Hello,

We sell farm equipment online to growers with small, steep or wet fields that a tractor can't reach. We'd like you to design a crop spraying drone for us. We expect to sell 20,000 a year.

It should carry 20 litres, spray up to 12 litres a minute, and hover with a full tank for about seven minutes on one battery. Two people lift it on and off a pickup, so keep it under 36 kg with the battery in and the tank empty. Packed for the road or for freight, it must fit in 1,250 x 900 x 800 mm. One person has to get it from packed to ready, and change the battery, without tools.

It works in dust and spray drift, stands in wet grass and gets rinsed with a garden hose afterwards. Farm chemicals must not attack anything they wet.

Every return costs us a pallet. Nothing may chafe or work loose in the carton, and a customer who breaks a propeller should be able to change the damaged piece in the field with one ordinary key. The battery has to pass UN 38.3, or no carrier will take it.

The shop price will be about 7,500 euros, so the machine has to leave the factory for less than 3,000.

Our maker is a light-metal and plastics shop that assembles by hand. Two limits to know: its moulders can't promise sound plastic in walls above 4.5 mm, and it can't set metal inserts into large hollow mouldings while they form.

Please send us a layout with your reasoning.

Regards,
Purchasing

The designer's answer:

**Lift, mass and the packed size**

Twenty litres of water weigh 20 kg. I budget 32 kg for the machine with its battery, so it takes off at 52 kg. With four rotors, each lifts 52 x 9.81 / 4 = 128 N in hover. For gusts and climbs I want twice that, 255 N, and I size the arms for it.

Eight rotors in stacked pairs would survive a dead motor. But a second set of the same stators and magnet rings adds 4 x 1.21 = 4.8 kg, which makes 36.8 kg before any mounts. That breaks the 36 kg limit, so I take four single rotors, although one failed motor brings the machine down. The flight controller must therefore keep it low and inside the marked field, and stop it short of anyone its radar or cameras see, at a distance still to be worked out from speed and height. Whether that is enough must still be asked of the buyer.

Hover power falls as the rotor grows. Propellers of 1,372 mm leave about 50 mm between the front and rear tips, seen from above, and I estimate 5.6 kW for the whole machine. Fourteen cells of 3.73 V and 13 Ah hold 679 Wh, which is 7.3 minutes. Propellers of 1,000 mm would need 37 % more power and give little over five.

The motors drive the propellers directly. Hover takes 40 A x 0.199 N m/A = 8.0 N m. The motor gives 10 N m steadily at 50 A and 16 N m at its 80 A peak, so about twice the hover thrust is there for seconds. A smaller motor with a gearbox would add gears to seal and grease. Each shaft is 15 mm steel on two 6002 bearings.

**Arms that fold by hand**

Arms that pull off would leave plugs in the mud and loose pieces in the carton, so these fold. The frame dips 9° toward the nose, which puts the rear hinges 98 mm above the front ones. The front arms swing back first, about 121°, and the rear arms close over them, about 134°. Rubber-lined clips hold the 45 mm tubes behind a 39 mm mouth.

For the lock I compare a threaded collar with an over-centre lever. A collar can be left half tight and look shut. The lever passes 15° beyond centre, snaps onto the tube with a spring clip, and has a sensor under it. It pulls the stop faces together with 2.5 kN, 78 mm from the pivot, which resists 195 N m of folding. The worst case is a rear arm, where thrust stands 14° off the pivot's axis: 255 N x sin 14° x 0.727 m = 45 N m, plus 16 N m of rotor torque.

Lifting is harder on the hinge: 255 N x 0.745 m = 190 N m. If the pivot took it alone, its two lugs, 29.5 mm apart, would carry 6.4 kN each, and the ears of the cast root, 44 mm apart, 4.3 kN each. That is 92 MPa of bearing pressure in the 5.85 mm ears, but it bends the 8 mm screw between ear and lug with 4.3 kN x 7.3 mm / 50 mm³ = 630 MPa, which is a lot even for hardened stainless steel. The stop faces share this load, and a proof test must show how much. As a broken screw drops the machine, it must grow to 10 mm, which halves the stress (0.8³ = 0.51) but needs larger bushes, lugs and ears. The model that follows still has the thin screw, the small cells, the thick mouldings, the EPDM seals and hoses, and the short beams; its release waits for all five changes and for the flight limits above.

The tube is carbon fibre, 45 x 41 mm, and sees 62 MPa at the sleeve's mouth. Its maker's strength figure must still be set against that, and against the higher stress at the cross bolt's holes. Roots and sleeves are die-cast aluminium: at 80,000 of each family a year the dies pay, and only bores, threads and fork faces need cutting.

**Blades the moulders can fill**

Laid-up carbon blades would be stiffer, but eight of them by hand don't suit a 3,000 euro machine. I use glass-filled nylon, which has to be thick to stay stiff: almost 8 mm at 190 mm from its pivot. One shot that thick breaks the 4.5 mm limit. So a core is moulded first and the skin over it; at that station the core is about 3.1 mm and each skin 2.3 mm. Behind the core's edge near the root, a strip about 7 mm thick remains, and along its front edge one of over 5 mm.

Each blade turns on a post 42 mm from the shaft. It folds back along the arm for packing, and spinning straightens it. Two M8 screws and a strap hold both blades, so one 5 mm key changes them.

**From tank to droplets**

The tank is HDPE, rotomoulded with 3 mm walls, because two moulded halves would need a long wet weld. I add its volumes up to about 21 litres. The pumps need threads in it, so the mould forms blind pockets and the shop presses hot inserts in afterwards. The tank stands on three weighing cells. Pumps and flow meter ride on it, so apart from two loose guide rails only limp hoses and leads tie it to the frame.

Each side has its own pump for 6 litres a minute. A magnetic coupling drives the impeller through a closed wall, so no shaft seal gets wet there. Pressure nozzles would tie drop size to flow. Spinning discs don't, so a 76 mm disc hangs under each rear motor, about 145 mm off the ground. Throwing 0.1 kg/s off its rim at 10,000 rpm takes 0.1 x 0.038² x 1,047 = 0.15 N m; the motor gives 0.19.

**Frame, battery and leads**

Two extruded aluminium beams, 28 x 76 mm and 302 mm apart, carry everything. A moulded carbon shell might be lighter, but it would cost more and need bonded-in fittings. Each beam has three cells: bolts cross the outer two and leads run in the middle one. Leads pass through the hinges and lie coiled in the tubes, so folding only uncoils them. A gland at the far end keeps the pull off their plugs.

The battery drops in behind the tank on two ears, plugs in downward and is held by two turn latches. Foam pads squeezed by about 30 % pack the cells in an aluminium shell, and a 200 A fuse sits in the middle of the stack. Both are there with UN 38.3 in mind.

Motor pods, nose and tail close on foam gaskets: 1.5 mm foam in a 1 mm gap. Membrane vents let pods and nose breathe.

**Building and mending it**

Beams, crossbeams, rails, hinge roots and clips go together in a jig, then the skids. Arms are built complete on the bench, with motor, controller and leads, and pinned to the roots. Trays, boards and covers follow, then battery and tank, and the blades last. Pod shells, covers and pumps come off with screws. The cells are glued in, so a worn battery is changed whole.

**Check against the brief**

- 20 litres: not yet shown. About 21 brimful is only 5 % over, so the volume must be measured in the model, then confirmed by filling.
- 12 litres a minute: disc torque suffices for the liquid, 0.15 of 0.19 N m; the shaft seal's drag and the pump flow are to be tested.
- Seven minutes of hover: missed in use. Drained flat, the battery gives 7.3 by calculation; with a fifth kept in reserve, 5.8. It needs 17 Ah cells: with about 1.7 kg more, hover takes 5.6 x (53.7 / 52)^1.5 = 5.9 kW, and 0.8 x 888 Wh lasts 7.2 minutes. As that is only 3 % over seven and the power is an estimate, a hover with a full tank must be timed. The pack gets taller and dearer, and arm loads rise by 3 %.
- Under 36 kg: about 33.7 kg by the mass budget with the larger cells, and the thicker hinges add a little. That is only 6 % below the limit, so the first machine must be weighed.
- Packed size: met, about 1,090 x 770 x 660 mm with the blades folded, against 1,250 x 900 x 800.
- No tools for set-up or battery: met, as arms, locks, blades and latches all move by hand. I estimate 70 N at the lock's handle, to be tested by one person alone.
- Rinsing and dust: to be tested.
- Chemicals: missed as it stands. Oily farm chemicals swell EPDM, so the pump hoses, gaskets and tank grommets must change to a rubber that resists them, such as the FKM of the pumps' O-rings, and then be tested.
- Carton: missed as it stands. The arms are clipped and lined, but only its own weight holds the tank down, so the carton needs a block that presses on it. Nothing locks the rotors or the opened levers either, so it must also hold these and the folded blades. Vibration to be tested.
- Propeller with one key: met. Blades are paired by weight, so they should be changed in pairs, and the screws need fresh thread-locking compound, which must come with the spares.
- UN 38.3: to be tested.
- 4.5 mm walls: missed in the blade near its root and along the core's front edge, and by about 0.3 mm just past the core's outer end. Beside the pump housing's screws and round the spray valve's seat the plastic is 5 to 6 mm thick too. The blade's core must reach farther forward, back and out, and pump housing and valve seat need recesses, until no wall passes 4.5 mm. The first mouldings must be sawn open at all these places.
- Inserts: met, the tank's are all fitted after moulding.
- Below 3,000 euros: not costed; every piece and the assembly hours must be priced before release. Extruded beams, moulded blades and single rotors serve it.

Three weak spots remain. Until it grows to 10 mm, the hinge's pivot screw has little margin if the stop faces take less of the load than they should. Moist blades should be free of flutter to about 2,500 rpm against a top speed of 1,950, which is an estimate still to be tested. And the centre of the rearmost skid screw is only 8 mm from the beam's end, so the beam must get longer there.

design.py (build123d, millimetres) builds the pieces and their assembly, and ends with product, the parts list, where each made piece names the folder of its shop programs. Part 1 of 5:

FILE: design.py
"""Four-rotor crop spraying drone, 20 litres, standing on its skids with the nose toward +x."""
from collections import defaultdict, namedtuple
from functools import cache
from math import acos, atan2, ceil, copysign, cos, degrees, radians, sin, sqrt, tan

from build123d import *


CUT, KEEP, ASIDE = Mode.SUBTRACT, Mode.INTERSECT, Mode.PRIVATE
HERE, OVER = Location(), Rot(180, 0, 0)
SIDE_VIEW = Location(Plane.XZ)  # sketch x, z; height toward -y
END_VIEW = Location(Plane.YZ)  # sketch y, z; height toward +x
SIDES = {"right": -1, "left": 1}
PITCH = {3: 0.5, 4: 0.7, 5: 0.8, 6: 1, 8: 1.25, 10: 1.5, 12: 1.75}
CLEAR = {3: 3.4, 4: 4.5, 5: 5.5, 6: 6.6, 8: 9}
FINE = {5: 0.5, 12: 0.75}
DRAFT, CAST_DRAFT, SHUT_OFF = 1, 1.5, 3.5
COVE, INSIDE_R, SUNK = 1.6, 1.1, 0.03  # inside corners of mouldings: a blend's reach from its crease, a fillet's radius, and its run-out
SHELL, CAST_WALL, BOARD = 2.2, 3, 1.6
BOSS_D, PILOT_D, PILOT_DEPTH, PASS_D = 6.4, 2.3, 9.5, 3.4  # for 2.9 mm thread-forming screws
LEAD_IN = 0.5
BUSH_WALL, BUSH_FLANGE = 0.8, 1
SEAL_W, SEAL_T, SEAL_ROOM = 4.7, 1.5, 1  # foam gaskets of pods, nose and tail

# Frame: sizes along the beams, across them and square to them
FRAME_Z, FRAME_DIP = 396, 9
FRAME = Pos(0, 0, FRAME_Z) * Rot(0, FRAME_DIP, 0)
BEAM_H, BEAM_W, BEAM_WALL, BEAM_FLANGE, BEAM_WEB_Z = 76, 28, 2.5, 5, 22
BEAM_Y, BEAM_REAR, BEAM_FRONT = 151, -312, 356
BEAM_TOP, BEAM_IN, BEAM_OUT = BEAM_H / 2, BEAM_Y - BEAM_W / 2, BEAM_Y + BEAM_W / 2
BOLT_LINE, PORT_D, CABLE_HOLE = 28, 10, 25
FRONT_CROSS_X, REAR_CROSS_X = 280, -248
BEAM_INLETS, BEAM_OUTLETS = {"front": (303, -5), "rear": (-229, 6)}, {"front": (320, 0), "rear": (-290, 7)}
SENSOR_WAY, SENSOR_HOLE = (200, 6), 12
PLUG_T, PLUG_DEPTH, PLUG_GRIP = 2.5, 10, 0.6
RIVET_NUT_D, RIVET_NUT_L = 6, 8  # M4, as set; thin head and bulb left out

# Arms: centre of the stop face, heading, rise, length to the motor, lean of the pivot toward the fold
Arm = namedtuple("Arm", "x y z heading rise length lean bolts clip_x")
ARMS = {"front": Arm(325, 213, 342, 61, 1, 757, 8, (232, 342), 158),
        "rear": Arm(-270, 218, 440, 130, 0.5, 739, -9, (-275, -146), -45)}
CORNERS = [(end, side) for end in ARMS for side in SIDES]
TUBE_D, TUBE_BORE, TUBE_START, TUBE_SHORT = 45, 41, 5, 88
PIVOT_Y, PIVOT_Z, PIVOT_BORE, EAR_R = 36, 12, 8, 11
PIVOT_D, LUG_BORE, PIVOT_BUSH_L, PIVOT_FLANGE = 7.97, 10, 6.5, (15, 1)  # ISO 7379 shoulder, ISO 3547 flanged bush
ROOT_FLANGE, ROOT_MARGIN, ROOT_WALL, ROOT_PLATE, ARM_WAY = 7, 10, 3.5, 5, 36
ROOT_STUB = [(28, -28, 24), (28, 10, 60), (26.5, 48, 6)]
FORK_IN, FORK_OUT, LUG_IN, LUG_OUT, STOCK = 19.15, 25, 11.5, 18, 0.4
SLEEVE_D, SLEEVE_L, SLEEVE_BORE, CROSS_BOLT_Z = 54, 80, 45.3, 58
BOLT_COVER_D, BOLT_COVER_L = 8, 40
HOSE_PORT, HOSE_PORT_D = (29, 27, -40), 15
BOLT_SEAT = 26.25
LOCK_Y, LOCK_Z, LINK_L, LOCK_IN, LOCK_OUT, LOCK_TIP, RIB_HEEL = -42, -13, 70, 3.6, 10.5, -52, -32
CAM_R, CAM_THROW, OVER_CENTRE, HANDLE_L, HANDLE_T, HANDLE_REST = 10.5, 2.5, 15, 130, 3.6, 45
CAM_Y, CAM_Z = -CAM_THROW * cos(radians(OVER_CENTRE)), CAM_THROW * sin(radians(OVER_CENTRE))
CAM_PRELOAD = 0.04  # the stud is set to 2.5 kN, about 0.1 of stretch in the whole lock; greased, it shuts with 70 N
CAM_SEAT = LOCK_Z + LINK_L + CAM_Y - CAM_R + CAM_PRELOAD
SEAT_T, SEAT_W, SEAT_Y, SEAT_SLOT, SEAT_LIP = 2.66, 20.6, (-47.8, -26.8), 8.8, 1.2
HANDLE_UNDER = CAM_Z - HANDLE_T / 2
CATCH_Y, CATCH_W, CATCH_T, CATCH_WRAP, CATCH_GRIP = 121, 14, 0.8, 122, 0.2
SENSOR_Z, SENSOR_L, SENSOR_GAP = 75.5, 18, 0.7
PIN_D, PIN_L, PIN_BORE = 11.88, {"anchor": 21, "lever": 29}, 12
STUD_THREADS, STUD_THREAD_L, STUD_FLATS, STUD_HEX, STUD_PAST = {"anchor": 6, "lever": 5}, 18, 7, (36, 42), 4
STUD_L = LINK_L + 2 * STUD_PAST
LEVER_OPEN, LEVER_RANGE, LINK_OPEN, LINK_RANGE = 96, 117, 25, {"front": 33, "rear": 38}
CLIP_REACH, CLIP_H, CLIP_W, CLIP_JAW, CLIP_FOOT, CLIP_SCREWS = 105, 60, 20, 18, 4, [(0, -58), (0, -74)]
CLIP_WALL, CLIP_DRAFT, LINER_T, LINER_W, LINER_MOUTH, LINER_PLAY = 1.8, 0.6, 4, 8, 39, 0.6

# Pods: x outward along the arm, z up the motor shaft
MOTOR_CANT = 5
POD_PLAN = [(-185, 27, 9), (-62, 27, 20), (-30, 39, 20), (30, 39, 14), (55, 22, 12)]
MOUNT_H, HOUSING_H, POD_EDGE, SADDLES, SADDLE_D, SADDLE_FLARE = 27, 50, 6, (-168, -140, -112, -95), 45, 6
POD_EARS, POD_EAR_D, EAR_UP, EAR_DOWN = [(-168, 32), (-112, 32), (0, 44)], 11, 7, 5
PEG_X, PEG_D, GLAND_X, GLAND_D, GLAND_T = -126, 6, -113, 42, 4
MOTOR_WIRE, BUS, SENSOR_LEAD, COAX, TRUNK, PACK_WIRE, ARM_HOSE, PUMP_HOSE = 5.5, 4, 2.5, 2, 5, 6.4, 8, 14
GLAND_HOLES = {"plus": (5, -12, MOTOR_WIRE), "minus": (-5, -12, MOTOR_WIRE), "bus": (14, -4, BUS), "hose": (0, 1, ARM_HOSE), "atomizer": (-6, 8, BUS), "thin": (6, 8, SENSOR_LEAD)}
MOTOR_BOLT, PHASE_X, PHASE_HOLE, COLLAR_SCREW_X = 19, -27.5, 11, 44
FINS, FIN_X, FIN_H, LAMP_X, POD_VENT, VENT_HOLE = (-16, -8, 0, 8, 16), (-140, -90), 4, -155, (-103.5, -30), 6
ESC_PLAN = [(-91, 21, 2), (-62, 21, 6), (-30, 33.8, 6), (30, 33.8, 6), (44, 23, 2)]
ESC_Z, ESC_SCREWS, DROP_HOLE = -43, [(-86, 16), (39, 16)], 18
GUARD_BELT = [(-85, 36, 8), (-20, 60, 40), (20, 60, 40), (85, 26, 10)]
GUARD_FOOT = [(-33, 14, 8), (-13, 31, 14), (13, 31, 14), (32, 13, 8)]
GUARD_CROWN = [(-55, 23, 24), (-23, 55, 40), (23, 55, 40), (55, 23, 24)]
GUARD_TOP, GUARD_SEAM, GUARD_CHINE, GUARD_BOTTOM, GUARD_SCREW, NECK_GAP = 38, 14, -41, -75, 16, 30
ANTENNA_D, ANTENNA_L, FOOT_D, FOOT_T = 11, 90, 56, 4

# Motor, 100 x 33 stator on two 6002 bearings
TORQUE_PER_AMP, STEADY_AMPS, PEAK_AMPS, ROTOR_RPM = 0.199, 50, 80, 1950  # hover takes 40 A; at that speed the propeller takes the peak torque
BASE_D, BASE_T, TOWER_D, TOWER_STEP, TOWER_TOP, LIP_D = 68, 7, 38, 42, 79, 28
BEARING_BORE, BEARING_RACE, BEARING_D, BEARING_W, BEARING_Z = 15, 20.4, 32, 9, (31, 68)
SPACERS, SHAFT_D = {"outer": (27.75, 31.75), "inner": (15.25, 19.05)}, 15.012  # 1 1/4 and 3/4 inch tube; 15 m5
WAVE_WASHER, WAVE_ROOM = (26.8, 31.4, 0.8), 0.6
STATOR_D, STATOR_Z, STATOR_H, STATOR_SLOTS, WINDING_H = 100, 45, 33, 36, 3.5
MAGNET_BORE, ROTOR_D, ROTOR_TOP, GLUE_PLAY = 101, 107, 80, 0.06  # retaining compound, good to 180 C
BELL_D, BELL_Z, BELL_ROOF, BELL_TOP, HUB_TOP, HUB_D, HUB_NOSE = 113, 42, 83, 86, 92, 26, 20
VENTS, VENT_R, VENT_D, FAN_SCREW = 8, 40, 14, 31
FAN_D, FAN_EYE, FAN_Z, FAN_T, FAN_VANES = 126, 60, 89, 2, 16
SHAFT_Z, SHAFT_HEAD, SHAFT_HEAD_H, GROOVE_D, GROOVE_W, PRESS = 27.5, 20, 3, 14.3, 1.1, 0.04

# Propeller
PROP_D, BLADE_PIVOT, CLAMP_SCREW, CLAMP_W, CLAMP_T, STRAP_T = 1372, 42, 13, 42, 5, 3.42
POST_D, EYE_D, EYE_BORE, EYE_T, STRAP_HOLE, FORGE_STOCK = 14, 40, 14.3, 12, 8.4, 1
WASHER_BORE, WASHER_D, WASHER_T, WASHER_ROOM, BLADE_CORD = 18.8, 36, 1.5, 1.6, 2  # an O-ring inside each washer gives the blade its friction
POST_H, BLADE_L = EYE_T + 2 * WASHER_ROOM, PROP_D / 2 - BLADE_PIVOT
# station, leading edge, trailing edge, pitch angle, thickness, rise; solid and 7.5 % thick, so that a moist blade is free of flutter to 2500 rpm
BLADE = [(11, 15, -15, 0, 10, 0), (32, 16, -16, 2, 9.6, 0), (65, 23, -26, 13, 9, 0.5), (120, 38, -51, 19, 8.4, 2), (190, 44, -61, 17, 8, 5),
         (300, 39, -55, 13, 7.1, 10), (420, 31, -44, 10, 5.6, 17), (540, 21, -33, 8, 3.9, 25), (610, 11, -26, 7, 2.7, 30), (BLADE_L, -2, -22, 6, 1.8, 32)]
BLADE_LAND, BLADE_CAMBER, BLADE_RANGE, STOW_FOLD, STOW_SKEW = 0.9, 0.035, 133, 92, 5
BLADE_CHORD = (0, 0.04, 0.14, 0.3, 0.5, 0.7, 0.86, 0.96, 1)
# So thick a blade would have voids in one shot, so its core is moulded first: shares of chord and thickness, end, web round the pivot, pips
CORE_CHORD, CORE_SHARE, CORE_END, CORE_WEB, CORE_PIPS, PIP_D = (0.08, 0.16, 0.3, 0.5, 0.66, 0.78), 0.4, 470, (34, 4.4), BLADE[3:7], 3
ROTOR_ANGLE = {("front", "right"): 55, ("front", "left"): 13, ("rear", "right"): 47, ("rear", "left"): 32}

# Stalk and atomizer
STALK_D, STALK_ROOT, STALK_CONE, STALK_STEP, STALK_WALL, STALK_BEND = 30, 37, -125, 2.2, 2.4, 30
STALK_PATH = [(0, GUARD_BOTTOM), (0, -150), (-64, -228)]
STALK_EARS, CUP_D, CUP_TOP, CUP_RIM, CUP_PEG_D, CUP_PEG_Z = [(-21, -143), (-104.6, -236)], 48, -207, -246, 4, -239
ATOMIZER = Pos(-76, 0, -280)
BODY_D, BODY_BORE, BODY_H, BODY_FLOOR = 43.9, 37, 48, 3
VALVE_X, VALVE_Z, VALVE_D, VALVE_H, VALVE_STEM, FITTING_D, FITTING_H = 38, 16, 22, 29, 17, 13.4, 8
CHANNEL_D, CHANNEL_Z, CHANNEL_END, CHANNEL_PLUG, OUTLET_X = 6, -4.5, 52, 5, 11.5
CHAMBER, CHAMBER_SEAT, CHAMBER_CORD = (7, 13, 3), 1.8, 1.5  # the outlet is open to the motor's face, which the liquid cools
LIP_SEAL, O_RING_SEAT = (6, 10, 2), 1.2
SPIN_MOTOR_D, SPIN_MOTOR_H, SPIN_SHAFT, SPIN_FLAT, SPIN_SCREW_Y = 35, 42, 6, 2.4, 10
DISC_D, DISC_Z, DISC_HUB, DISC_RISE, DISC_RIBS = 76, -21, 10, 4, 24

# Skids: corners of the centre line, along and up
SKID_D, SKID_WALL, SKID_BEND, SKID_Y, SKID_LEAN, SKID_TOE = 22.225, 2, 45, 213, 10.5, 2.4  # 7/8 inch tube
SKID_PATH = [(-284, 385), (-371, 80), (-337, 0), (-196, 0), (-131, 69), (134, 69), (202, 0), (318, 0), (353, 78), (313, 288)]
SKID_LEGS = {"rear": SKID_PATH[:2], "front": SKID_PATH[:-3:-1]}
SOCKET_D, SOCKET_DEPTH, SOCKET_BORE, SOCKET_FLANGE, SOCKET_SCREW, SOCKET_BOLT = 27.4, 38, 22.5, 7, 26, 22
SOCKET_SEAT = SOCKET_D / 2 + 0.3

# Tank: side outlines in the frame, how far each edge is chamfered, where the chamfer starts, half width, edge radius
Lobe = namedtuple("Lobe", "outline chamfers knee half edge")
TANK_LOBES = [Lobe([(-122, 48), (288, 48), (288, 136), (140, 166), (-15, 168), (-135, 134)], [0, 22, 26, 30, 26, 30], 102, 158, 14),
              Lobe([(-88, 85), (-72, -36), (15, -95), (100, -98), (258, -86), (262, 85)], [12, 20, 22, 22, 14, 0], 72, 111, 14),
              Lobe([(30, -60), (56, -174), (130, -174), (222, -60)], [0, 0, 0, 0], 0, 45, 8)]
TANK_WALL, TANK_DRAFT, TANK_BLEND, SHOULDER_Z, SUMP_Y = 3, 1.2, 1.5, TANK_LOBES[0].outline[0][1], TANK_LOBES[2].half
NECK = Pos(66, 0, 594)
NECK_D, NECK_H, NECK_BLEND, LUG_R, LUG_SUNK, LUG_Z = 104, 60, 8, 7, 2.5, -9
CAP_D, CAP_H, CAP_WALL, CAP_GRIPS, GASKET_T, GASKET_GAP = 122, 19, 2.5, 12, 4, 2.9
CAP_PLUG, CAP_GASKET, CAP_RANGE = 94.6, (93, 106), 163
LEDGE_ARC, RAMP_AT, RAMP_SLOPE, HUMP_X, HUMP_H = (25, 101), 45, 7.5, 5, 0.6  # the bayonet
AIR_HOLES, AIR_HOLE_R, AIR_HOLE_D, CAP_VENT_X = 6, 8, 4, -28  # 12 litres of air a minute pass at under 3 m/s
BASKET_D, BASKET_H, BASKET_T, BASKET_RIM = 97.2, 70, 0.6, (100.4, 0.3)
INSERT_D, INSERT_L, INSERT_CORE, DRAIN_X, DRAIN_ACCESS = 8, 11, (7.6, 14, 2.6), 112, 32
CELL_SPOTS = [(60, 7 - BEAM_Y, 0), (60, BEAM_Y - 7, 180), (FRONT_CROSS_X - 9, 0, 90)]  # weighing cells
CELL_SCREW, FLOAT_X, FLOAT_HOLE = 24, 224, 16
TANK_RAIL_X, TANK_RAIL_H, TANK_GROOVE_Y = 50, 52, TANK_LOBES[1].half - 8

# Pumps, from the sump's wall outward
PUMP_X, PUMP_Z, PUMP_D, PUMP_BORE, PUMP_SCREW, PUMP_INLET = 93, -135, 54, 46, 22, 16
PUMP_GAP, PUMP_FLOOR, PUMP_RIM, PLATE_T, OUTLET_Z, OUTLET_L, OUTLET_D, OUTLET_BORE = 1.6, 4.5, 22, 2.5, 11, 52, 11, 6.5
IMPELLER_D, IMPELLER_VANES, AXLE_D, RING_D, RING_BORE, RING_T = 42, 6, 4, 34, 16, 4
PUMP_MOTOR_D, PUMP_MOTOR_H, PUMP_FLANGE, PUMP_GASKET, PUMP_GASKET_T = 52, 56, 3.5, (19.2, 36), 2
AXLE_Z, AXLE_L, AXLE_SEAT, AXLE_BOSS = 4.4, 18, 4.15, 7.7
IMPELLER_WEB, RING_Z = PUMP_RIM - RING_T - 3, PUMP_RIM - RING_T - 0.8
HOSE_L, HOSE_GAP, HOSE_CLIP = 27, 6, 5
HOSE_X = PUMP_X - OUTLET_L - HOSE_GAP / 2
# Guard of pumps and flow meter: height, rear end, front end, half width
TROUGH = [(-BEAM_TOP, -84, 196, 136), (-100, -42, 192, 128), (-154, -6, 162, 96)]
KEEL = [(-140, 42, 166, 84), (-180, 50, 136, 70)]
TROUGH_FRONT, TROUGH_LIP, TROUGH_SCREWS = 48, -114, (-55, 25)
METER_X, METER_SCREW, METER_SIZE, HOSE_Y, HOSE_Z = 11, 6, (26, 2 * (SUMP_Y + PUMP_RIM + PLATE_T + PUMP_FLANGE), 26), SUMP_Y + OUTLET_Z, -90
METER = Pos(METER_X, 0, PUMP_Z)
METER_OUTLET, METER_SPOUT = Vector(-2, 0, 7), Vector(-0.8, 0, 0.6)
STAY_T, STAY_END = 1.21, METER_X - PUMP_X - 12
STAY_PLAN = [(STAY_END, 8, 3), (-37, 8, 3), (-27, 27, 3), (-17, 27, 3), (-17, 21, 1), (-27, 10, 3)]
STAY_SCREWS = [(METER_X - PUMP_X + x, 0) for x in (-METER_SCREW, METER_SCREW)]

# Battery, standing upright behind the tank
BATTERY = Pos(-174, 0, 0)
PACK_L, PACK_W, PACK_WALL, PACK_BOTTOM, PACK_SEAM, PACK_TOP = 92, 250, 2.8, 276, 460.5, 498
PACK_PORTS, GROOVE, GROOVE_DEPTH, PACK_RIBS = (40, 119), 24, 6, (20, 27, 34)
PACK_EAR_X, PACK_EAR_T, PACK_FOOT_T, PACK_FOOT_H = (-30, 50), 4, 3, 14
GUSSETS, GUSSET_TOP = (-18, -6, 6, 18), 486
GUSSET_T, HOOD_DRAFT = 2.4, 2
CELLS, CELL_SIZE, CELL_PITCH = 14, (76, 15, 172), 15.9  # the foam tape between the cells is left out
CELL_PAD, TAB_X, LAST_CELL = (106, 28, 7.5), 18, (CELLS - 1) / 2 * CELL_PITCH
HANDLE_D, HANDLE_SPAN, HANDLE_H, HANDLE_BEND = 9.525, 130, 38, 15
BMS_SIZE, BMS_SCREWS, BMS_Z = (64, 142), [(26, 64), (-26, 64), (-26, 30), (-26, -64), (26, -64)], 474
BRIDGE_Y, BRIDGE_Z, BRIDGE_T, BRIDGE_BEND, BRIDGE_SCREWS = (-49, -13), (444, 470), 2.28, 2.4, [(-41, 454), (-21, 454)]
PACK_FET_Y, PACK_PAD, PLUG_POST = (-23.5, -38.5), (60, 28), 10
RAIL_H, RAIL_SCREW, RAIL_PLAY, RAIL_LEAD = 70, 15, 1, (12, 6)
LATCH_X, LATCH_L, LATCH_H, LATCH_UNDER = -120, 21, 19.2, PACK_EAR_T + 0.4
SOCKET_H, PLUG_SCREWS = 14, [(-26, 20), (-26, -20)]
PRONG, PRONG_PLAY, PRONG_LEAD = (14, 28, 2.5), 1.5, 2  # the rails, not the contacts, place the pack

# Covers: height, inner end, where the taper starts, tip, half width, half width at the tip
NOSE_SEAM, TAIL_SEAM, BULKHEAD_X = 60, -8, -274
NOSE_COVER = [(NOSE_SEAM + SEAL_ROOM, 292, 352, 513, 165, 58), (84, 292.4, 348, 478, 152, 52), (102, 293, 338, 420, 122, 48), (110, 294.5, 330, 380, 84, 42)]
NOSE_LEDGE = [(NOSE_SEAM, *NOSE_COVER[0][1:]), (BEAM_TOP, 292.5, 351, 508, 164, 56)]
NOSE_TRAY = [(50, 296, 358, 506, 133.5, 54), (16, 297, 358, 498, 132.5, 52), (-36, 298, 356, 460, 126, 46), (-54, 299, 350, 440, 100, 38)]
TAIL_COVER = [(TAIL_SEAM + SEAL_ROOM, -240, -320, -420, 133.5, 56), (-2, -240.1, -320, -419.9, 133.4, 55.9), (24, -241, -319, -416, 132.5, 54), (48, -242, -315, -372, 128, 66), (62, -243, -310, -342, 108, 76)]
TAIL_TRAY = [(TAIL_SEAM, BULKHEAD_X, -320, -420, 133.5, 56), (-24, -274.3, -319, -396, 133, 55), (-52, -275, -314, -362, 122, 52), (-71, -276, -305, -330, 96, 48)]
TRAY_CORNER, SIDE_NOTCH, FRONT_NOTCH, NOTCH_SQUEEZE = 4, (24, 20, 7), (36, 50, 7), 1.1  # notches for leads: mean width, top, thickness of the seal
NOSE_WELLS, TAIL_WELLS, WELL_D = [(368, 138), (488, 42)], [(-330, 108), (-388, 40)], 8
NOSE_SCREWS, TAIL_SCREWS, TAIL_SCREW_Z = (308, 330), (-286, -297), -14
FLIGHT_BOARD, FLIGHT_SIZE, FLIGHT_SCREWS = Pos(352, 0, -34), (84, 130), (36, 59)
POWER_BOARD, POWER_PLAN = Pos(-314, 0, -30), [(-59, 49, 2), (-36, 80, 2), (36, 80, 2)]
POWER_SCREWS = [*((x, s * y) for x, y in [(30, 62), (-30, 62), (-54.5, 28)] for s in (-1, 1)), (-17, -2)]  # corners, behind the converters, between the plugs
TAIL_WAY, TANK_WAY, GROUND_WAY, LEAD_WAY = (-296, 54), (324, -84), (388, 0), 10  # holes for leads in the trays' floors
RADAR = Pos(440, 0, 406)
PEDESTAL_D, PEDESTAL_H, PEDESTAL_SCREW, DOME_D, DOME_H, SPIGOT_H, RADAR_SCREW = 82, 41, 20, 75, 96, 10, 13
RTK_X, RTK_Y, RTK_D, RTK_H = -303, 66, 40, 38
GROUND_RADAR_X, RADAR_BOX, RADAR_EAR, CAMERA_X, CAMERA_SCREW = 368, (60, 80, 40), 47, 420, 22
STEREO, STEREO_BASE, VENT_SPOT = Pos(486, 0, 23), 30, (452, 24)
LENS_TIP, LENS_SEAL, NOSE_SEAL_Y = 17, (11.7, 13.2, 6), 129.5
RADIO, RADIO_BOX, RADIO_EAR, RADIO_PORT = Pos(418, 0, -12), (30, 66, 10), 40, 22
BRACKET_T, BRACKET_W, BRACKET_LEG, BRACKET_DROP, BRACKET_CORNER, BRACKET_RADAR = 1.9, 112, 30, 86, 4, 60

# Where leads meet the boards; those that both sides have are given for the left
WIRE_HOLE, STUD_HOLE, MOTOR_PLUG_PITCH, FET_X, FET_H = 4.4, 5.3, 10.9, (-60, -37), 2.3
TERMINAL_HOLE, TERMINAL_PINS = 1.5, [(2.54 * i, 2.54 * j) for i in range(-2, 3) for j in range(-2, 3)]
ESC_PADS = {"plus": (-80, 5), "minus": (-80, -5), "U": (-48.5, 13), "V": (-48.5, 0), "W": (-48.5, -13), "bus": (39.5, 0), "lamp": (12, 16)}
POWER_PADS = {"battery": (-4, 10), "front motor": (-11, 27), "rear motor": (-11, 40), "front bus": (8, 28), "rear bus": (8, 37), "lock": (8, 46),
              "trunk": (-10, 56), "atomizer": (-10, 72), "valve": (16, 73), "signal": (28, 0), "radar": (TAIL_WAY[0] - POWER_BOARD.position.X, TAIL_WAY[1])}
FLIGHT_PADS = {"satellite": (-22, 58), "lock": (-9, 58), "weigh": (6, 58), "trunk": (-36, 42), "extra": (-36, 24),
               "radar": (36, 32), "stereo": (36, 14), "radio": (36, -14), "ground": (GROUND_WAY[0] - FLIGHT_BOARD.position.X, 0)}
BMS_PADS = {"cells": (0, 60), "plug": (-22, 7.5), "signal": (-24, 20), "button": (22, 0), "balance": (24, 22), "thermistor": (24, 42)}


# ---------------------------------------------------------------- sketches and features

def both(half):
    """A closed outline from its half on the +y side."""
    return [*half, *((x, -y, *r) for x, y, *r in reversed(half))]


def four(x, y):
    return [(x, y), (-x, y), (-x, -y), (x, -y)]


def box(x0, x1, y0, y1, r=0):
    return [(x0, y0, r), (x1, y0, r), (x1, y1, r), (x0, y1, r)]


def centred(length, width, r=0):
    return box(-length / 2, length / 2, -width / 2, width / 2, r)


def around(radius, count, start=0):
    return [(radius * cos(a), radius * sin(a)) for a in (radians(start + 360 * k / count) for k in range(count))]


def trace(corners, closed=True):
    """Lines through corners (x, y, radius), with an arc at each corner that has a radius."""
    spots, runs = [Vector(c[0], c[1]) for c in corners], []
    for k, (p, corner) in enumerate(zip(spots, corners)):
        r = corner[2] if len(corner) > 2 and (closed or 0 < k < len(spots) - 1) else 0
        if r:
            a, b = (spots[k - 1] - p).normalized(), (spots[(k + 1) % len(spots)] - p).normalized()
            half = acos(a.dot(b)) / 2
            runs.append([p + a * (r / tan(half)), p + (a + b).normalized() * (r / sin(half) - r), p + b * (r / tan(half))])
        else:
            runs.append([p])
    edges = []
    for run, following in zip(runs, runs[1:] + runs[:closed]):
        edges += [Edge.make_three_point_arc(*run)] if len(run) == 3 else []
        edges += [Edge.make_line(run[-1], following[0])] if (run[-1] - following[0]).length > 1e-6 else []
    return Wire(edges)


def sketch(corners, z=0, at=HERE):
    return at * Pos(0, 0, z) * Face(trace(corners))


def inset(corners, by):
    """The outline with its edges moved inward, all by one distance or each by its own."""
    spots = [Vector(c[0], c[1]) for c in corners]
    pairs = list(zip(spots, spots[1:] + spots[:1]))
    hand = 1 if sum(a.cross(b).Z for a, b in pairs) > 0 else -1
    inward = [Vector(a.Y - b.Y, b.X - a.X).normalized() * hand for a, b in pairs]
    by, moved = by if isinstance(by, list) else [by] * len(spots), []
    for k, (x, y, *r) in enumerate(corners):
        a, b = inward[k - 1], inward[k]
        turn = a.cross(b).Z
        radius = max(r[0] - by[k] * (1 if turn * hand > 0 else -1), 0.3) if r and r[0] else 0
        moved.append((x + (by[k - 1] * b.Y - by[k] * a.Y) / turn, y + (by[k] * a.X - by[k - 1] * b.X) / turn, radius))
    return moved


def stack(levels, at=HERE, mode=Mode.ADD):
    """A loft through (height, outline) sections."""
    return loft([sketch(outline, z, at) for z, outline in levels], ruled=True, mode=mode)


def blend(*edges):
    """A face from the first line or arc to the last, tangent to the two facets that meet at the middle one."""
    weights = [cos(radians((e % 0).get_angle(e % 1)) / 2) for e in edges]
    poles = [[e @ 0, e @ 0 + (e % 0) * ((e @ 1 - e @ 0).length / 2 / w), e @ 1] for e, w in zip(edges, weights)]
    return Face.make_bezier_surface(poles, [[1, w, 1] for w in weights])


def coved(levels, mode=Mode.ADD):
    """A loft through (height, outline) sections, with its creases and the edge of its far end blended."""
    def beside(crease, other):
        (z, outline), share = crease, COVE / abs(other[0] - crease[0])
        return sketch([[a + share * (b - a) for a, b in zip(*pair)] for pair in zip(outline, other[1])], z + share * (other[0] - z))

    rim, floor = sketch(levels[0][1], levels[0][0]), sketch(inset(levels[-1][1], COVE), levels[-1][0])
    faces = [rim, floor]
    for before, crease, after in zip(levels, levels[1:], [*levels[2:], None]):
        start, end = beside(crease, before), beside(crease, after) if after else floor
        faces += Shell.make_loft([rim.wire(), start.wire()], ruled=True).faces()
        faces += map(blend, start.edges(), sketch(crease[1], crease[0]).edges(), end.edges())
        rim = end
    return feature(Solid(Shell(faces)), mode)


def pad(outline, z0, z1, draft=0, at=HERE, mode=Mode.ADD, edge=0):
    """An extrusion that narrows from z0 toward z1 by its draft; edge rounds the far end."""
    if draft:
        solid = stack([(z0, outline), (z1, inset(outline, abs(z1 - z0) * tan(radians(draft))))], mode=ASIDE).solid()
    else:
        solid = extrude(sketch(outline, z0), z1 - z0, dir=(0, 0, 1), mode=ASIDE).solid()
    if edge:
        solid = solid.fillet(edge, solid.edges().group_by(Axis.Z)[-(z1 > z0)])
    return feature(at * solid, mode)


def spin(profile, at=HERE, mode=Mode.ADD):
    """A revolve of (radius, height) corners about z."""
    return feature(at * revolve(sketch(profile, at=SIDE_VIEW), Axis.Z, mode=ASIDE).solid(), mode)


def sector(profile, start, end, mode=Mode.ADD):
    """A revolve between two angles."""
    return feature(Rot(0, 0, start) * revolve(sketch(profile, at=SIDE_VIEW), Axis.Z, end - start, mode=ASIDE).solid(), mode)


def hexagon(flats, z0, z1, mode=Mode.ADD):
    pad(around(flats / sqrt(3), 6), z0, z1, mode=mode)


def ring(bore, d, z0, z1, at=HERE, mode=Mode.ADD):
    return spin(box(bore / 2, d / 2, z0, z1), at, mode)


def posts(spots, d, z0, z1, draft=0, at=HERE, mode=Mode.ADD, edge=0):
    """Round bosses or cored holes, d across at z0; edge rounds that end."""
    one = spin([(0, z0), (d / 2, z0, edge), (d / 2 - abs(z1 - z0) * tan(radians(draft)), z1), (0, z1)], mode=ASIDE)
    return feature([at * Pos(x, y) * one for x, y, *_ in spots], mode)


def feature(shape, mode):
    if mode != ASIDE:
        add(shape, mode=mode)
    return shape


def pipe(corners, bend, d, mode=Mode.ADD):
    """A round section swept along a bent centre line in the side view."""
    path = SIDE_VIEW * trace([(x, z, bend) for x, z in corners], closed=False)
    return sweep(Face(Wire.make_circle(d / 2, Plane(path @ 0, x_dir=(0, 1, 0), z_dir=path % 0))), path, mode=mode)


def facing(spot, way):
    """A place whose z points that way."""
    return Location(Plane(Vector(spot), z_dir=way))


def point(place, x=0, y=0, z=0):
    return (place * Pos(x, y, z)).position


def way(place, x=0, y=0, z=1):
    return point(place, x, y, z) - place.position


Bore = namedtuple("Bore", "place d depth tap thread ream pitch lead_in", defaults=(0, 0, False, 0, 0))


def tapped(place, size, thread, pitches=PITCH):
    pitch = pitches[size]
    return Bore(place, round(size - pitch + 0.01, 1), thread + 2.5 * pitch, size, thread, pitch=pitch)


def drill(bores):
    """Drilled, reamed and tapped holes; each runs from its place toward -z and ends in the drill's point."""
    for b in bores:
        r, mouth = b.d / 2, (b.tap or b.d) / 2 + b.lead_in
        throat = [(mouth, -b.thread), (r, -b.thread)] if b.tap else [(mouth, 0), (r, -b.lead_in)] if b.lead_in else []
        spin([(0, 1), (mouth, 1), *throat, (r, -b.depth), (0, -b.depth - 0.6 * r)], b.place, CUT)


def other_hand(piece, plane):
    with BuildPart() as p:
        add(piece)
        mirror(about=plane, mode=Mode.REPLACE)
    return p.part


def slanted_flange(outline, thickness, wall, gate, land):
    """A flange on a slanted wall, its edges drafted along z, the pull; its outermost corner toward the gate is flattened by land."""
    pull = way(wall.inverse())
    top = [(x + thickness * pull.X / pull.Z, y + thickness * pull.Y / pull.Z, r) for x, y, r in inset(outline, thickness / 12)]
    flange = stack([(0, outline), (thickness, top)], wall, ASIDE).solid()
    corner = max((Vector(v) for v in sketch(outline, at=wall).vertices()), key=gate.dot)
    add(flange.split(Plane(corner - gate * land, z_dir=gate + way(wall) * tan(radians(0.8))), Keep.BOTTOM))


# ---------------------------------------------------------------- places

def hand(end, side):
    """1 where the arm folds to its own left."""
    return SIDES[side] * (1 if end == "front" else -1)


def arm_line(end, side):
    a, s = ARMS[end], SIDES[side]
    return Pos(a.x, s * a.y, a.z) * Rot(0, 0, s * a.heading) * Rot(0, -a.rise, 0)


def hinge_at(end, side):
    """x along the pivot, y toward the side that the arm folds to, z along the arm."""
    h = hand(end, side)
    return arm_line(end, side) * Rot(90 - h * (90 + ARMS[end].lean), 0, 0) * Rot(0, 90, 0)


def pod_at(end, side):
    return arm_line(end, side) * Pos(ARMS[end].length, 0, 0) * Rot(-hand(end, side) * MOTOR_CANT, 0, 0)


def hub_at(end, side):
    return pod_at(end, side) * Rot(0, 0, ROTOR_ANGLE[end, side])


def side_at(x, y, z, out):
    """A place on a side face; its z points along out times y."""
    return Pos(x, y, z) * Rot(-90 * out, 0, 0)


def folded_tube(end, angle):
    """Where the right tube, folded so far, crosses its clip, and its direction, in the frame."""
    pivot = Pos(0, PIVOT_Y, PIVOT_Z)
    arm = FRAME.inverse() * hinge_at(end, "right") * pivot * Rot(-angle, 0, 0) * pivot.inverse()
    return arm.position + way(arm) * ((ARMS[end].clip_x - arm.position.X) / way(arm).X), way(arm)


@cache
def fold_angle(end):
    """The fold, to a tenth of a degree, at which the tube lies in its clip."""
    return min((tenths / 10 for tenths in range(1150, 1400)), key=lambda a: abs(folded_tube(end, a)[0].Y + BEAM_OUT + CLIP_REACH))


def clip_at(end, side):
    spot, along = folded_tube(end, fold_angle(end))
    return Location(Plane((spot.X, SIDES[side] * BEAM_OUT, spot.Z), x_dir=Vector(along.X, 0, along.Z) * -SIDES[side], z_dir=(0, SIDES[side], 0)))


def skid_at(side):
    return Pos(0, SIDES[side] * SKID_Y, SKID_D / 2) * Rot(0, 0, -SIDES[side] * SKID_TOE) * Rot(SIDES[side] * SKID_LEAN, 0, 0)


def leg_end(end):
    """The end of a skid's leg, with z down the tube and y square to the skid's plane."""
    (x0, z0), (x1, z1) = SKID_LEGS[end]
    return Pos(x0, 0, z0) * Rot(0, degrees(atan2(x1 - x0, z1 - z0)), 0)


def socket_screws(end, side):
    """On the beam's underside, in the frame."""
    x = round((FRAME.inverse() * skid_at(side) * leg_end(end)).position.X)
    return [Pos(x + d, SIDES[side] * BEAM_Y, -BEAM_TOP) * OVER for d in (-SOCKET_SCREW, SOCKET_SCREW)]


def rail_at(side):
    """On the beam's inner face, upright like the battery, in the frame."""
    return Pos(BATTERY.position.X / cos(radians(FRAME_DIP)), 0, 0) * Rot(0, -FRAME_DIP, 0) * side_at(0, SIDES[side] * BEAM_IN, 0, -SIDES[side])


def tank_rail_at(side):
    return side_at(TANK_RAIL_X, SIDES[side] * BEAM_IN, 0, -SIDES[side])


def pump_at(side):
    return side_at(PUMP_X, SIDES[side] * SUMP_Y, PUMP_Z, SIDES[side])


CROSSBEAMS = [Pos(FRONT_CROSS_X, 0, 0), Pos(REAR_CROSS_X, 0, 0) * Rot(0, -FRAME_DIP, 0)]
LOAD_CELLS = [Pos(x, y, BEAM_TOP) * Rot(0, 0, turn) for x, y, turn in CELL_SPOTS]


# ---------------------------------------------------------------- frame

def rivet_nuts(side):
    """In the thin walls of a side beam, in the frame: for tail tray, rails and clips."""
    s = SIDES[side]
    return [[*(side_at(x, s * BEAM_IN, TAIL_SCREW_Z, -s) for x in TAIL_SCREWS), *(at * Pos(0, y) for at in (rail_at(side), tank_rail_at(side)) for y in (-RAIL_SCREW, RAIL_SCREW))],
            [clip_at(end, side) * Pos(*spot) for end in ARMS for spot in CLIP_SCREWS]]


def side_beam_bores():
    """Of the right beam."""
    outer = lambda x, z: side_at(x, -BEAM_OUT, z, -1)
    inner = lambda x, z: side_at(x, -BEAM_IN, z, 1)
    ports = [point(c, z=z) for c in CROSSBEAMS for z in (-BOLT_LINE, BOLT_LINE)]
    in_flanges = [*(Pos(x, -BEAM_Y, BEAM_TOP) for x in NOSE_SCREWS), *(LOAD_CELLS[0] * Pos(x, 0) for x in (-CELL_SCREW, CELL_SCREW)),
                  *(Pos(x, -BEAM_Y, -BEAM_TOP) * OVER for x in TROUGH_SCREWS)]
    bores = [*(Bore(outer(x, z), CLEAR[6], BEAM_W + 1) for a in ARMS.values() for x in a.bolts for z in (-BOLT_LINE, BOLT_LINE)),
             *(Bore(outer(p.X, p.Z), CLEAR[8], BEAM_WALL + 1) for p in ports), *(Bore(inner(p.X, p.Z), CLEAR[5], BEAM_WALL + 1) for p in ports),
             *(Bore(outer(*spot), CABLE_HOLE, BEAM_WALL + 1) for spot in BEAM_INLETS.values()),
             *(Bore(inner(*spot), CABLE_HOLE, BEAM_WALL + 1) for spot in BEAM_OUTLETS.values()), Bore(inner(*SENSOR_WAY), SENSOR_HOLE, BEAM_WALL + 1),
             *(Bore(at, RIVET_NUT_D, BEAM_WALL + 1) for wall in rivet_nuts("right") for at in wall), *(tapped(at, 4, BEAM_FLANGE + 1.5) for at in in_flanges),
             *(tapped(at, 5, BEAM_FLANGE + 2) for at in [Pos(LATCH_X, -BEAM_Y, BEAM_TOP), *socket_screws("front", "right"), *socket_screws("rear", "right")])]
    return [b._replace(place=Pos(0, BEAM_Y, 0) * b.place) for b in bores]


def side_beam_section():
    """Outline and cells: bolts cross the outer two, cables run in the middle one."""
    half, web = BEAM_W / 2 - BEAM_WALL, BEAM_WALL / 2
    cells = [(-BEAM_WEB_Z + web, BEAM_WEB_Z - web), (BEAM_WEB_Z + web, BEAM_TOP - BEAM_FLANGE), (BEAM_FLANGE - BEAM_TOP, -BEAM_WEB_Z - web)]
    return centred(BEAM_W, BEAM_H, 2), [box(-half, half, z0, z1, 0.5) for z0, z1 in cells]


def make_side_beam_right():
    outline, cells = side_beam_section()
    with BuildPart() as p:
        pad(outline, BEAM_REAR, BEAM_FRONT, at=END_VIEW)
        for cell in cells:
            pad(cell, BEAM_REAR, BEAM_FRONT, at=END_VIEW, mode=CUT)
        drill(side_beam_bores())
    return p.part


def make_side_beam_left():
    return other_hand(make_side_beam_right(), Plane.XZ)


def crossbeam_section():
    """A box with a screw port under each flange."""
    with BuildSketch() as s:
        RectangleRounded(BEAM_W, BEAM_H, 2)
        RectangleRounded(BEAM_W - 2 * BEAM_WALL, BEAM_H - 2 * BEAM_FLANGE, 1, mode=CUT)
        with Locations((0, BOLT_LINE + 1.5), (0, -BOLT_LINE - 1.5)):
            RectangleRounded(PORT_D, PORT_D + 3, 4)
        with Locations((0, BOLT_LINE), (0, -BOLT_LINE)):
            Circle((5 - PITCH[5]) / 2, mode=CUT)
    return s.sketch.face()


CROSS_SCREWS = [(-9, y) for y in (-CELL_SCREW, CELL_SCREW)]


def crossbeam_bores():
    return [*(tapped(side_at(0, s * BEAM_IN, z, s), 5, 16) for s in (-1, 1) for z in (-BOLT_LINE, BOLT_LINE)),
            *(tapped(turn * Pos(x, y, BEAM_TOP), 4, BEAM_FLANGE + 2) for turn in (HERE, OVER) for x, y in CROSS_SCREWS)]


def make_crossbeam():
    with BuildPart() as p:
        extrude(SIDE_VIEW * crossbeam_section(), BEAM_IN, both=True)
        drill(crossbeam_bores())
    return p.part


def make_beam_plug():
    spigot = centred(BEAM_W - 2 * BEAM_WALL + PLUG_GRIP, 2 * BEAM_WEB_Z - BEAM_WALL + PLUG_GRIP, 3)
    with BuildPart() as p:
        pad(centred(BEAM_W - 0.6, BEAM_H - 0.6, 2), 0, PLUG_T, 2)
        pad(spigot, 0, -2.5)
        pad(spigot, -2.5, -PLUG_DEPTH, 4)
        pad(inset(spigot, 1.8), -PLUG_DEPTH, 0, DRAFT, mode=CUT)
    return p.part


def root_wall(end):
    """The right beam's outer face, seen from the hinge."""
    return hinge_at(end, "right").inverse() * FRAME * side_at(0, -BEAM_OUT, 0, -1)


def pin_side(end):
    """The side of the right root on which the flange leaves the lock pin's way free."""
    return 1 if way(root_wall(end)).X > 0 else -1


def root_bores(end):
    s, top = pin_side(end), -hand(end, "right")
    hose = [Bore(facing(HOSE_PORT, (1, 0, 0)), HOSE_PORT_D, ROOT_WALL + 2)] if end == "rear" else []
    return [*(tapped(root_wall(end) * Pos(x, z) * OVER, 6, ROOT_FLANGE + 2) for x in ARMS[end].bolts for z in (-BOLT_LINE, BOLT_LINE)),
            Bore(facing((top * FORK_OUT, PIVOT_Y, PIVOT_Z), (top, 0, 0)), PIVOT_BORE, 2 * FORK_OUT + 2, ream=True, lead_in=LEAD_IN),
            Bore(facing((s * LOCK_OUT, LOCK_Y, LOCK_Z), (s, 0, 0)), PIN_BORE, 2 * LOCK_OUT + 2, ream=True), *hose]


def hinge_root(end, machined=True):
    """A hollow stub on a slanted flange, with the pivot's fork on one side of the stop face and the lock's ears on the other."""
    wall, (x0, x1), stock = root_wall(end), ARMS[end].bolts, 0 if machined else STOCK
    stub = [*ROOT_STUB, *((-x, y, r) for x, y, r in reversed(ROOT_STUB))]
    ear = [(PIVOT_Y - EAR_R - 2, -1), (PIVOT_Y + EAR_R - 1, -1), (PIVOT_Y + EAR_R - 1.8, PIVOT_Z + EAR_R, 9), (PIVOT_Y - EAR_R + 1, PIVOT_Z + EAR_R, 9)]
    with BuildPart() as p:
        pad(stub, 0, -130, -DRAFT)
        for s in (-1, 1):
            pad(box(s * LOCK_IN, s * LOCK_OUT, LOCK_TIP, -20, 1), -1, -60, -DRAFT)
        split(bisect_by=Plane(wall * Pos(0, 0, 1)), keep=Keep.TOP)
        reach = (wall.inverse() * p.faces().sort_by(Axis(wall.position, way(wall)))[0]).bounding_box()
        low, high = min(reach.min.Y - 2.5, 0.4 - BEAM_TOP), max(reach.max.Y + 3, BEAM_TOP)
        a, b = min(x0 - ROOT_MARGIN, reach.min.X - 4), max(x1 + ROOT_MARGIN, reach.max.X + 4)
        edge = ([(a, -BEAM_TOP), (a + 22, low), (b, 3 - BEAM_TOP), (b, high), (a, high)] if end == "front" else
                [(b, BEAM_TOP), (b - 22, high), (a, BEAM_TOP - 3), (a, low), (b, low)])
        slanted_flange([(x, y, 8) for x, y in edge], ROOT_FLANGE, wall, Vector(0, 1), 2.5)
        pad(inset(stub, ROOT_WALL), -ROOT_PLATE, -140, -DRAFT, mode=CUT)
        posts([(0, 0)], ARM_WAY, 0, -ROOT_PLATE - 1, -3, mode=CUT)
        for s in (-1, 1):
            cheek = pad(box(s * (FORK_IN - 2 * stock), s * (FORK_OUT + 2 * stock), 0, 60), 0, 30, DRAFT * (not machined), mode=ASIDE)
            add(cheek & pad(ear, -30, 30, at=END_VIEW, mode=ASIDE))
        if machined:
            drill(root_bores(end))
    return p.part


def make_hinge_root_front_right():
    return hinge_root("front")


def make_hinge_root_front_left():
    return other_hand(hinge_root("front"), Plane.YZ)


def make_hinge_root_rear_right():
    return hinge_root("rear")


def make_hinge_root_rear_left():
    return other_hand(hinge_root("rear"), Plane.YZ)


def cradle(radius):
    """The clip's U, open toward +z."""
    return [(-radius, CLIP_REACH - radius, radius - 0.5), (radius, CLIP_REACH - radius, radius - 0.5), (radius + 0.6, CLIP_REACH + 30), (-radius - 0.6, CLIP_REACH + 30)]


def make_arm_clip():
    seat, tower = TUBE_D / 2 + LINER_T, centred(CLIP_W, CLIP_H, 3.2)
    with BuildPart() as room:
        pad(inset(centred(CLIP_W, CLIP_H), CLIP_WALL), 0, CLIP_REACH - 13.5, CLIP_DRAFT)
        ring(0, 2 * (seat + CLIP_WALL), -CLIP_W, CLIP_W, Pos(0, 0, CLIP_REACH) * END_VIEW, CUT)
        fillet([e for e in creases(room.part) if e.center().Z > 1], CLIP_WALL / 2)
    with BuildPart() as p:
        toe = CLIP_SCREWS[1][1] - 8
        foot = pad(box(-11, 11, toe, -20, 5), 0, CLIP_FOOT, 2)
        gussets = [stack([(1, box(x - 1.4, x + 1.4, toe + 4, -25)), (26, box(x - 1, x + 1, 1 - CLIP_H / 2, -25))]) for x in (-6.5, 6.5)]
        post = pad(tower, 0, CLIP_REACH + CLIP_JAW, CLIP_DRAFT)
        fillet([e for e in new_edges(foot, post, *gussets, combined=p.part) if e.length > 9 and e.center().Z > 1], CLIP_WALL / 2)
        pad(cradle(seat), -CLIP_W, CLIP_W, at=END_VIEW, mode=CUT)
        add(room.part, mode=CUT)
        posts(CLIP_SCREWS, CLEAR[4], 0, CLIP_FOOT, mode=CUT)
    return p.part


def make_clip_liner():
    """Rubber jaws: the tube snaps past their lips."""
    with BuildPart() as p:
        pad(cradle(TUBE_D / 2 + LINER_T), 0, LINER_W)
        pad(box(-CLIP_H, CLIP_H, 0, CLIP_REACH + CLIP_JAW), 0, LINER_W, mode=KEEP)
        posts([(0, CLIP_REACH + LINER_PLAY / 3)], TUBE_D + LINER_PLAY, 0, LINER_W, mode=CUT)  # the tube lies a little askew in it
        lips = [(LINER_MOUTH / 2, CLIP_REACH), (LINER_MOUTH / 2, CLIP_REACH + CLIP_JAW - 4.5), (TUBE_D / 2 + 0.5, CLIP_REACH + CLIP_JAW)]
        pad([*lips, *((-x, y) for x, y in reversed(lips))], 0, LINER_W, mode=CUT)
    return p.part


# ---------------------------------------------------------------- landing gear

def skid_bores():
    return [Bore(leg_end(end) * side_at(0, SKID_D / 2, SOCKET_BOLT, 1), 5.2, SKID_D + 1) for end in SKID_LEGS]


def make_skid():
    with BuildPart() as p:
        pipe(SKID_PATH, SKID_BEND, SKID_D)
        pipe(SKID_PATH, SKID_BEND, SKID_D - 2 * SKID_WALL, CUT)
        drill(skid_bores())
    return p.part


def socket_wall(end):
    """The right beam's underside between the two screws, seen from the leg's end."""
    return (skid_at("right") * leg_end(end)).inverse() * FRAME * socket_screws(end, "right")[0] * Pos(SOCKET_SCREW, 0)


def socket_bores(end):
    return [Bore(Pos(0, 0, SOCKET_DEPTH), SOCKET_BORE, SOCKET_DEPTH + 20), *(Bore(socket_wall(end) * Pos(x, 0) * OVER, CLEAR[5], SOCKET_FLANGE + 0.5) for x in (-SOCKET_SCREW, SOCKET_SCREW)),
            Bore(side_at(0, SOCKET_SEAT, SOCKET_BOLT, 1), 5.2, SOCKET_D + 2)]


def skid_socket(end, machined=True):
    wall = socket_wall(end)
    leg = wall.inverse()
    middle = leg.position.Y - way(leg).Y * leg.position.Z / way(leg).Z
    plan = both([(-SOCKET_SCREW - 9, 9, 4), (-15, 16.8, 8), (15, 16.8, 8), (SOCKET_SCREW + 9, 9, 4)])
    with BuildPart() as p:
        posts([(0, 0)], SOCKET_D, SOCKET_DEPTH, -30, -DRAFT)
        split(bisect_by=Plane(wall * Pos(0, 0, 1)), keep=Keep.TOP)
        slanted_flange([(x, y + middle, r) for x, y, r in plan], SOCKET_FLANGE, wall, Vector(1, 0), 0.8)
        posts([(0, 0)], SOCKET_BORE - STOCK, SOCKET_DEPTH, -30, DRAFT, mode=CUT)
        if machined:
            drill(socket_bores(end))
    return p.part


def make_skid_socket_front_right():
    return skid_socket("front")


def make_skid_socket_front_left():
    return other_hand(skid_socket("front"), Plane.XZ)


def make_skid_socket_rear_right():
    return skid_socket("rear")


def make_skid_socket_rear_left():
    return other_hand(skid_socket("rear"), Plane.XZ)

# ---------------------------------------------------------------- arm hinge and lock

def tube_bores():
    """Through sleeve and tube, for the cross bolt."""
    return [Bore(facing((SLEEVE_D / 2 - 0.5, 0, CROSS_BOLT_Z), (1, 0, 0)), 5.2, SLEEVE_D + 1)]


def sensor_at(radius):
    """On the lock's side of the arm, under the lever's handle."""
    return side_at(0, -radius, SENSOR_Z, -1)


def sleeve_radius(z):
    return SLEEVE_D / 2 - abs(z - PIVOT_Z) * tan(radians(DRAFT))


def sleeve_bores():
    return [Bore(facing((LUG_OUT, PIVOT_Y, PIVOT_Z), (1, 0, 0)), LUG_BORE, 2 * LUG_OUT + 2, ream=True), *tube_bores(), tapped(sensor_at(sleeve_radius(SENSOR_Z)), 5, 5, FINE)]


def make_arm_sleeve(machined=True):
    """Drafted both ways from the pivot's height. Two ribs carry the cam's seat behind their lips; two ledges stop the lever's pin."""
    tip, bed, lip, stop, pin_z = PIVOT_Y + EAR_R - 1, CAM_SEAT - SEAT_T, CAM_SEAT + SEAT_LIP, LOCK_Y + PIN_D / 2, LOCK_Z + LINK_L
    slope = tan(radians(DRAFT))
    lug = [(12, 1.5), (tip - 0.4, 1.5, 9), (tip, PIVOT_Z), (tip - 0.3, PIVOT_Z + 6, 10), (12, 44)]
    heel = [(RIB_HEEL - abs(z - PIVOT_Z) * slope, z) for z in (bed, PIVOT_Z, 0)]
    rib = [(LOCK_TIP + 0.2, 0), (LOCK_TIP, PIVOT_Z), (LOCK_TIP + 0.6, lip), (SEAT_Y[0] - 0.4, lip), (SEAT_Y[0] - 0.2, bed), *heel]
    front = lambda top: [(stop - (pin_z - PIVOT_Z - abs(z - PIVOT_Z)) * slope, z) for z in (0, PIVOT_Z, top)]
    web, ledge = [*front(bed), *heel], [*front(pin_z + 4), (-16, pin_z + 4), (-16, 0)]
    with BuildPart() as p:
        spin([(0, 0), *((sleeve_radius(z), z) for z in (0, PIVOT_Z, SLEEVE_L)), (0, SLEEVE_L)])
        for outline, x0, x1 in ((lug, LUG_IN, LUG_OUT), (rib, LOCK_IN + 1, LOCK_OUT), (web, LOCK_OUT - 2, LOCK_OUT + 2), (ledge, LOCK_OUT + 0.2, LOCK_OUT + 4.7)):
            for s in (-1, 1):
                up, down = (SLEEVE_L - PIVOT_Z) * slope, PIVOT_Z * slope
                leaf = [(s * x, z) for x, z in [(x0, PIVOT_Z), (x0 + down, 0), (x1 - down, 0), (x1, PIVOT_Z), (x1 - up, SLEEVE_L), (x0 + up, SLEEVE_L)]]
                add(pad(leaf, -60, 60, at=SIDE_VIEW, mode=ASIDE) & pad(outline, -30, 30, at=END_VIEW, mode=ASIDE))
        posts([(0, 0)], ARM_WAY, 0, TUBE_START + 1, -3, mode=CUT)
        if machined:
            r = SLEEVE_BORE / 2
            spin([(0, TUBE_START), (r, TUBE_START), (r, SLEEVE_L - LEAD_IN), (r + LEAD_IN, SLEEVE_L), (0, SLEEVE_L)], mode=CUT)
            drill(sleeve_bores())
        else:
            posts([(0, 0)], SLEEVE_BORE - 0.6, SLEEVE_L, TUBE_START + STOCK, 0.7, mode=CUT)
    return p.part


SEAT_PLAN = [(s * x, y, 1.4) for s, way_round in ((1, 1), (-1, -1)) for x, y in
             [(SEAT_SLOT / 2, LOCK_Y + SEAT_SLOT / 2), (SEAT_SLOT / 2, SEAT_Y[0]), (SEAT_W / 2, SEAT_Y[0]), (SEAT_W / 2, SEAT_Y[1])][::way_round]]
CATCH = Pos(0, CATCH_Y, HANDLE_UNDER)


def make_cam_seat():
    """A hardened fork round the stud, on which both cams slide."""
    with BuildPart() as p:
        pad(SEAT_PLAN, 0, SEAT_T)
    return p.part


def lever_bores():
    return [Bore(facing((LOCK_OUT, 0, 0), (1, 0, 0)), PIN_BORE, 2 * LOCK_OUT + 2, ream=True), tapped(CATCH * OVER, 4, HANDLE_T + 1.5)]


def make_lock_lever(machined=True):
    """Two eccentric cheeks and a handle, whose peg lies on the tube when the cam is past centre."""
    with BuildPart() as p:
        for s in (-1, 1):
            x0, x1, lean = LOCK_IN, LOCK_OUT, (CAM_R + 1) * tan(radians(2))
            leaf = [(s * x, CAM_Z + z) for x, z in both([(x0, 0), (x0 + lean, CAM_R + 1), (x1 - lean, CAM_R + 1), (x1, 0)])]
            leaf = pad([*leaf[:4], *leaf[5:7]], -30, 30, at=SIDE_VIEW, mode=ASIDE)
            add(leaf & posts([(CAM_Y, CAM_Z)], 2 * CAM_R, -20, 20, at=END_VIEW, mode=ASIDE)[0])
            add(leaf & pad([(y, CAM_Z + z) for y, z in both([(0, 9.5), (26, HANDLE_T / 2 - 0.5)])], -20, 20, at=END_VIEW, mode=ASIDE))
        grip = [(-LOCK_OUT - 0.5, 11, 1), (LOCK_OUT + 0.5, 11, 1), (CATCH_W / 2, HANDLE_L, 5), (-CATCH_W / 2, HANDLE_L, 5)]
        for s in (-1, 1):
            pad(grip, CAM_Z, CAM_Z + s * HANDLE_T / 2, 2)
        posts([(0, HANDLE_REST)], 5, LOCK_Y + TUBE_D / 2, 0, -2.5)
        if machined:
            drill(lever_bores())
    return p.part


def pin_bores(end):
    return [tapped(facing((PIN_D / 2, 0, 0), (1, 0, 0)), STUD_THREADS[end], PIN_D + 2.2)]


def cross_pin(end):
    with BuildPart() as p:
        Cylinder(PIN_D / 2, PIN_L[end])
        chamfer(p.edges().filter_by(GeomType.CIRCLE), LEAD_IN)
        drill(pin_bores(end))
    return p.part


def make_anchor_pin():
    return cross_pin("anchor")


def make_lever_pin():
    return cross_pin("lever")


def stud_profile(rolled, collar):
    """From the anchor's end; the shanks have the pitch diameters of their threads."""
    (a, tip_a), (b, tip_b) = ((r, d / 2 if rolled else r) for d in STUD_THREADS.values() for r in [(d - 0.65 * PITCH[d]) / 2])
    corners = [(0, 0), (tip_a, 0), (tip_a, STUD_THREAD_L), (a, STUD_THREAD_L), (a, STUD_HEX[0]), (collar, STUD_HEX[0]), (collar, STUD_HEX[1]), (b, STUD_HEX[1]),
               (b, STUD_L - STUD_THREAD_L), (tip_b, STUD_L - STUD_THREAD_L), (tip_b, STUD_L), (0, STUD_L)]
    return list(dict.fromkeys(corners))


def make_lock_stud():
    """A differential screw: one turn of its hexagon changes the link's length by 0.2, and so sets the lock's preload."""
    with BuildPart() as p:
        spin(stud_profile(True, STUD_FLATS / 2 - 0.2))
        hexagon(STUD_FLATS, *STUD_HEX)
    return p.part


# ---------------------------------------------------------------- pod

def saddle(past=1, mode=CUT):
    """The tube's bed in both halves of the pod; its sides flare toward the seam."""
    r, flare = SADDLE_D / 2, radians(SADDLE_FLARE)
    side = r / cos(flare) - r * tan(flare)
    half = [(r / cos(flare), 0, 0), (side, r, r), (-side, r, r)]
    return pad([*half, *((-y, -z, bend) for y, z, bend in half)], POD_PLAN[0][0] - past, -TUBE_SHORT, at=END_VIEW, mode=mode)


def pod_half(height, ear):
    """A tray with saddles for the tube and ears for the screws that draw the two halves onto it."""
    plan, s = both(POD_PLAN), 1 if height > 0 else -1
    with BuildPart() as room:
        pad(inset(plan, CAST_WALL), 0, height - s * CAST_WALL, CAST_DRAFT, edge=POD_EDGE - CAST_WALL)
        for x in SADDLES:
            pad(box(x - 1.2, x + 1.2, -40, 40), 0, height, -DRAFT, mode=CUT)
    with BuildPart() as p:
        pad(plan, 0, height, CAST_DRAFT, edge=POD_EDGE)
        for x, y in POD_EARS:
            pad(centred(POD_EAR_D + 3, 2 * y + POD_EAR_D, 3), 0, s * ear, 3, Pos(x, 0))
        add(room.part, mode=CUT)
        saddle()
    return p.part


COLLAR_SCREWS = [(COLLAR_SCREW_X, 0), (-COLLAR_SCREW_X, 0)]


def mount_bores():
    return [*(tapped(Pos(x, y, GUARD_TOP - SHELL), 3, 7) for x, y in COLLAR_SCREWS), *(tapped(Pos(x, y, 0) * OVER, 4, EAR_UP + 1.5) for x, y in both(POD_EARS))]


def make_motor_mount(machined=True):
    with BuildPart() as p:
        add(pod_half(MOUNT_H, EAR_UP))
        split(bisect_by=Plane.XY.offset(SEAL_ROOM))
        posts(both(POD_EARS[-1:]), POD_EAR_D - 2, SEAL_ROOM, 0, 3)  # these stops and the tube leave the gasket its room
        posts([(PEG_X, 0)], PEG_D - 0.2, TUBE_BORE / 2 - 0.5, MOUNT_H - 1, -CAST_DRAFT)  # enters the tube and sets the motor's cant
        posts([(0, 0)], BEARING_D - 0.2, MOUNT_H, BEARING_Z[0] - WAVE_ROOM, 2)  # pilot: centres the motor and carries the bearings' wave washer
        posts([(0, 0)], LIP_D - 1.5, BEARING_Z[0], MOUNT_H - 0.5, 4, mode=CUT)
        posts(COLLAR_SCREWS, 6.5, GUARD_TOP - SHELL, MOUNT_H - 1, -2)
        posts(four(MOTOR_BOLT, MOTOR_BOLT), CLEAR[5], MOUNT_H - CAST_WALL, MOUNT_H, -2, mode=CUT)
        posts([(PHASE_X, 0)], PHASE_HOLE, MOUNT_H - CAST_WALL, MOUNT_H, -3, mode=CUT)
        if machined:
            drill(mount_bores())
    return p.part


def pod_vent_at(s):
    """On the drafted side of the pod's neck."""
    x, z = POD_VENT
    return facing((x, s * (POD_PLAN[0][1] + z * tan(radians(CAST_DRAFT))), z), (0, s, -tan(radians(CAST_DRAFT))))
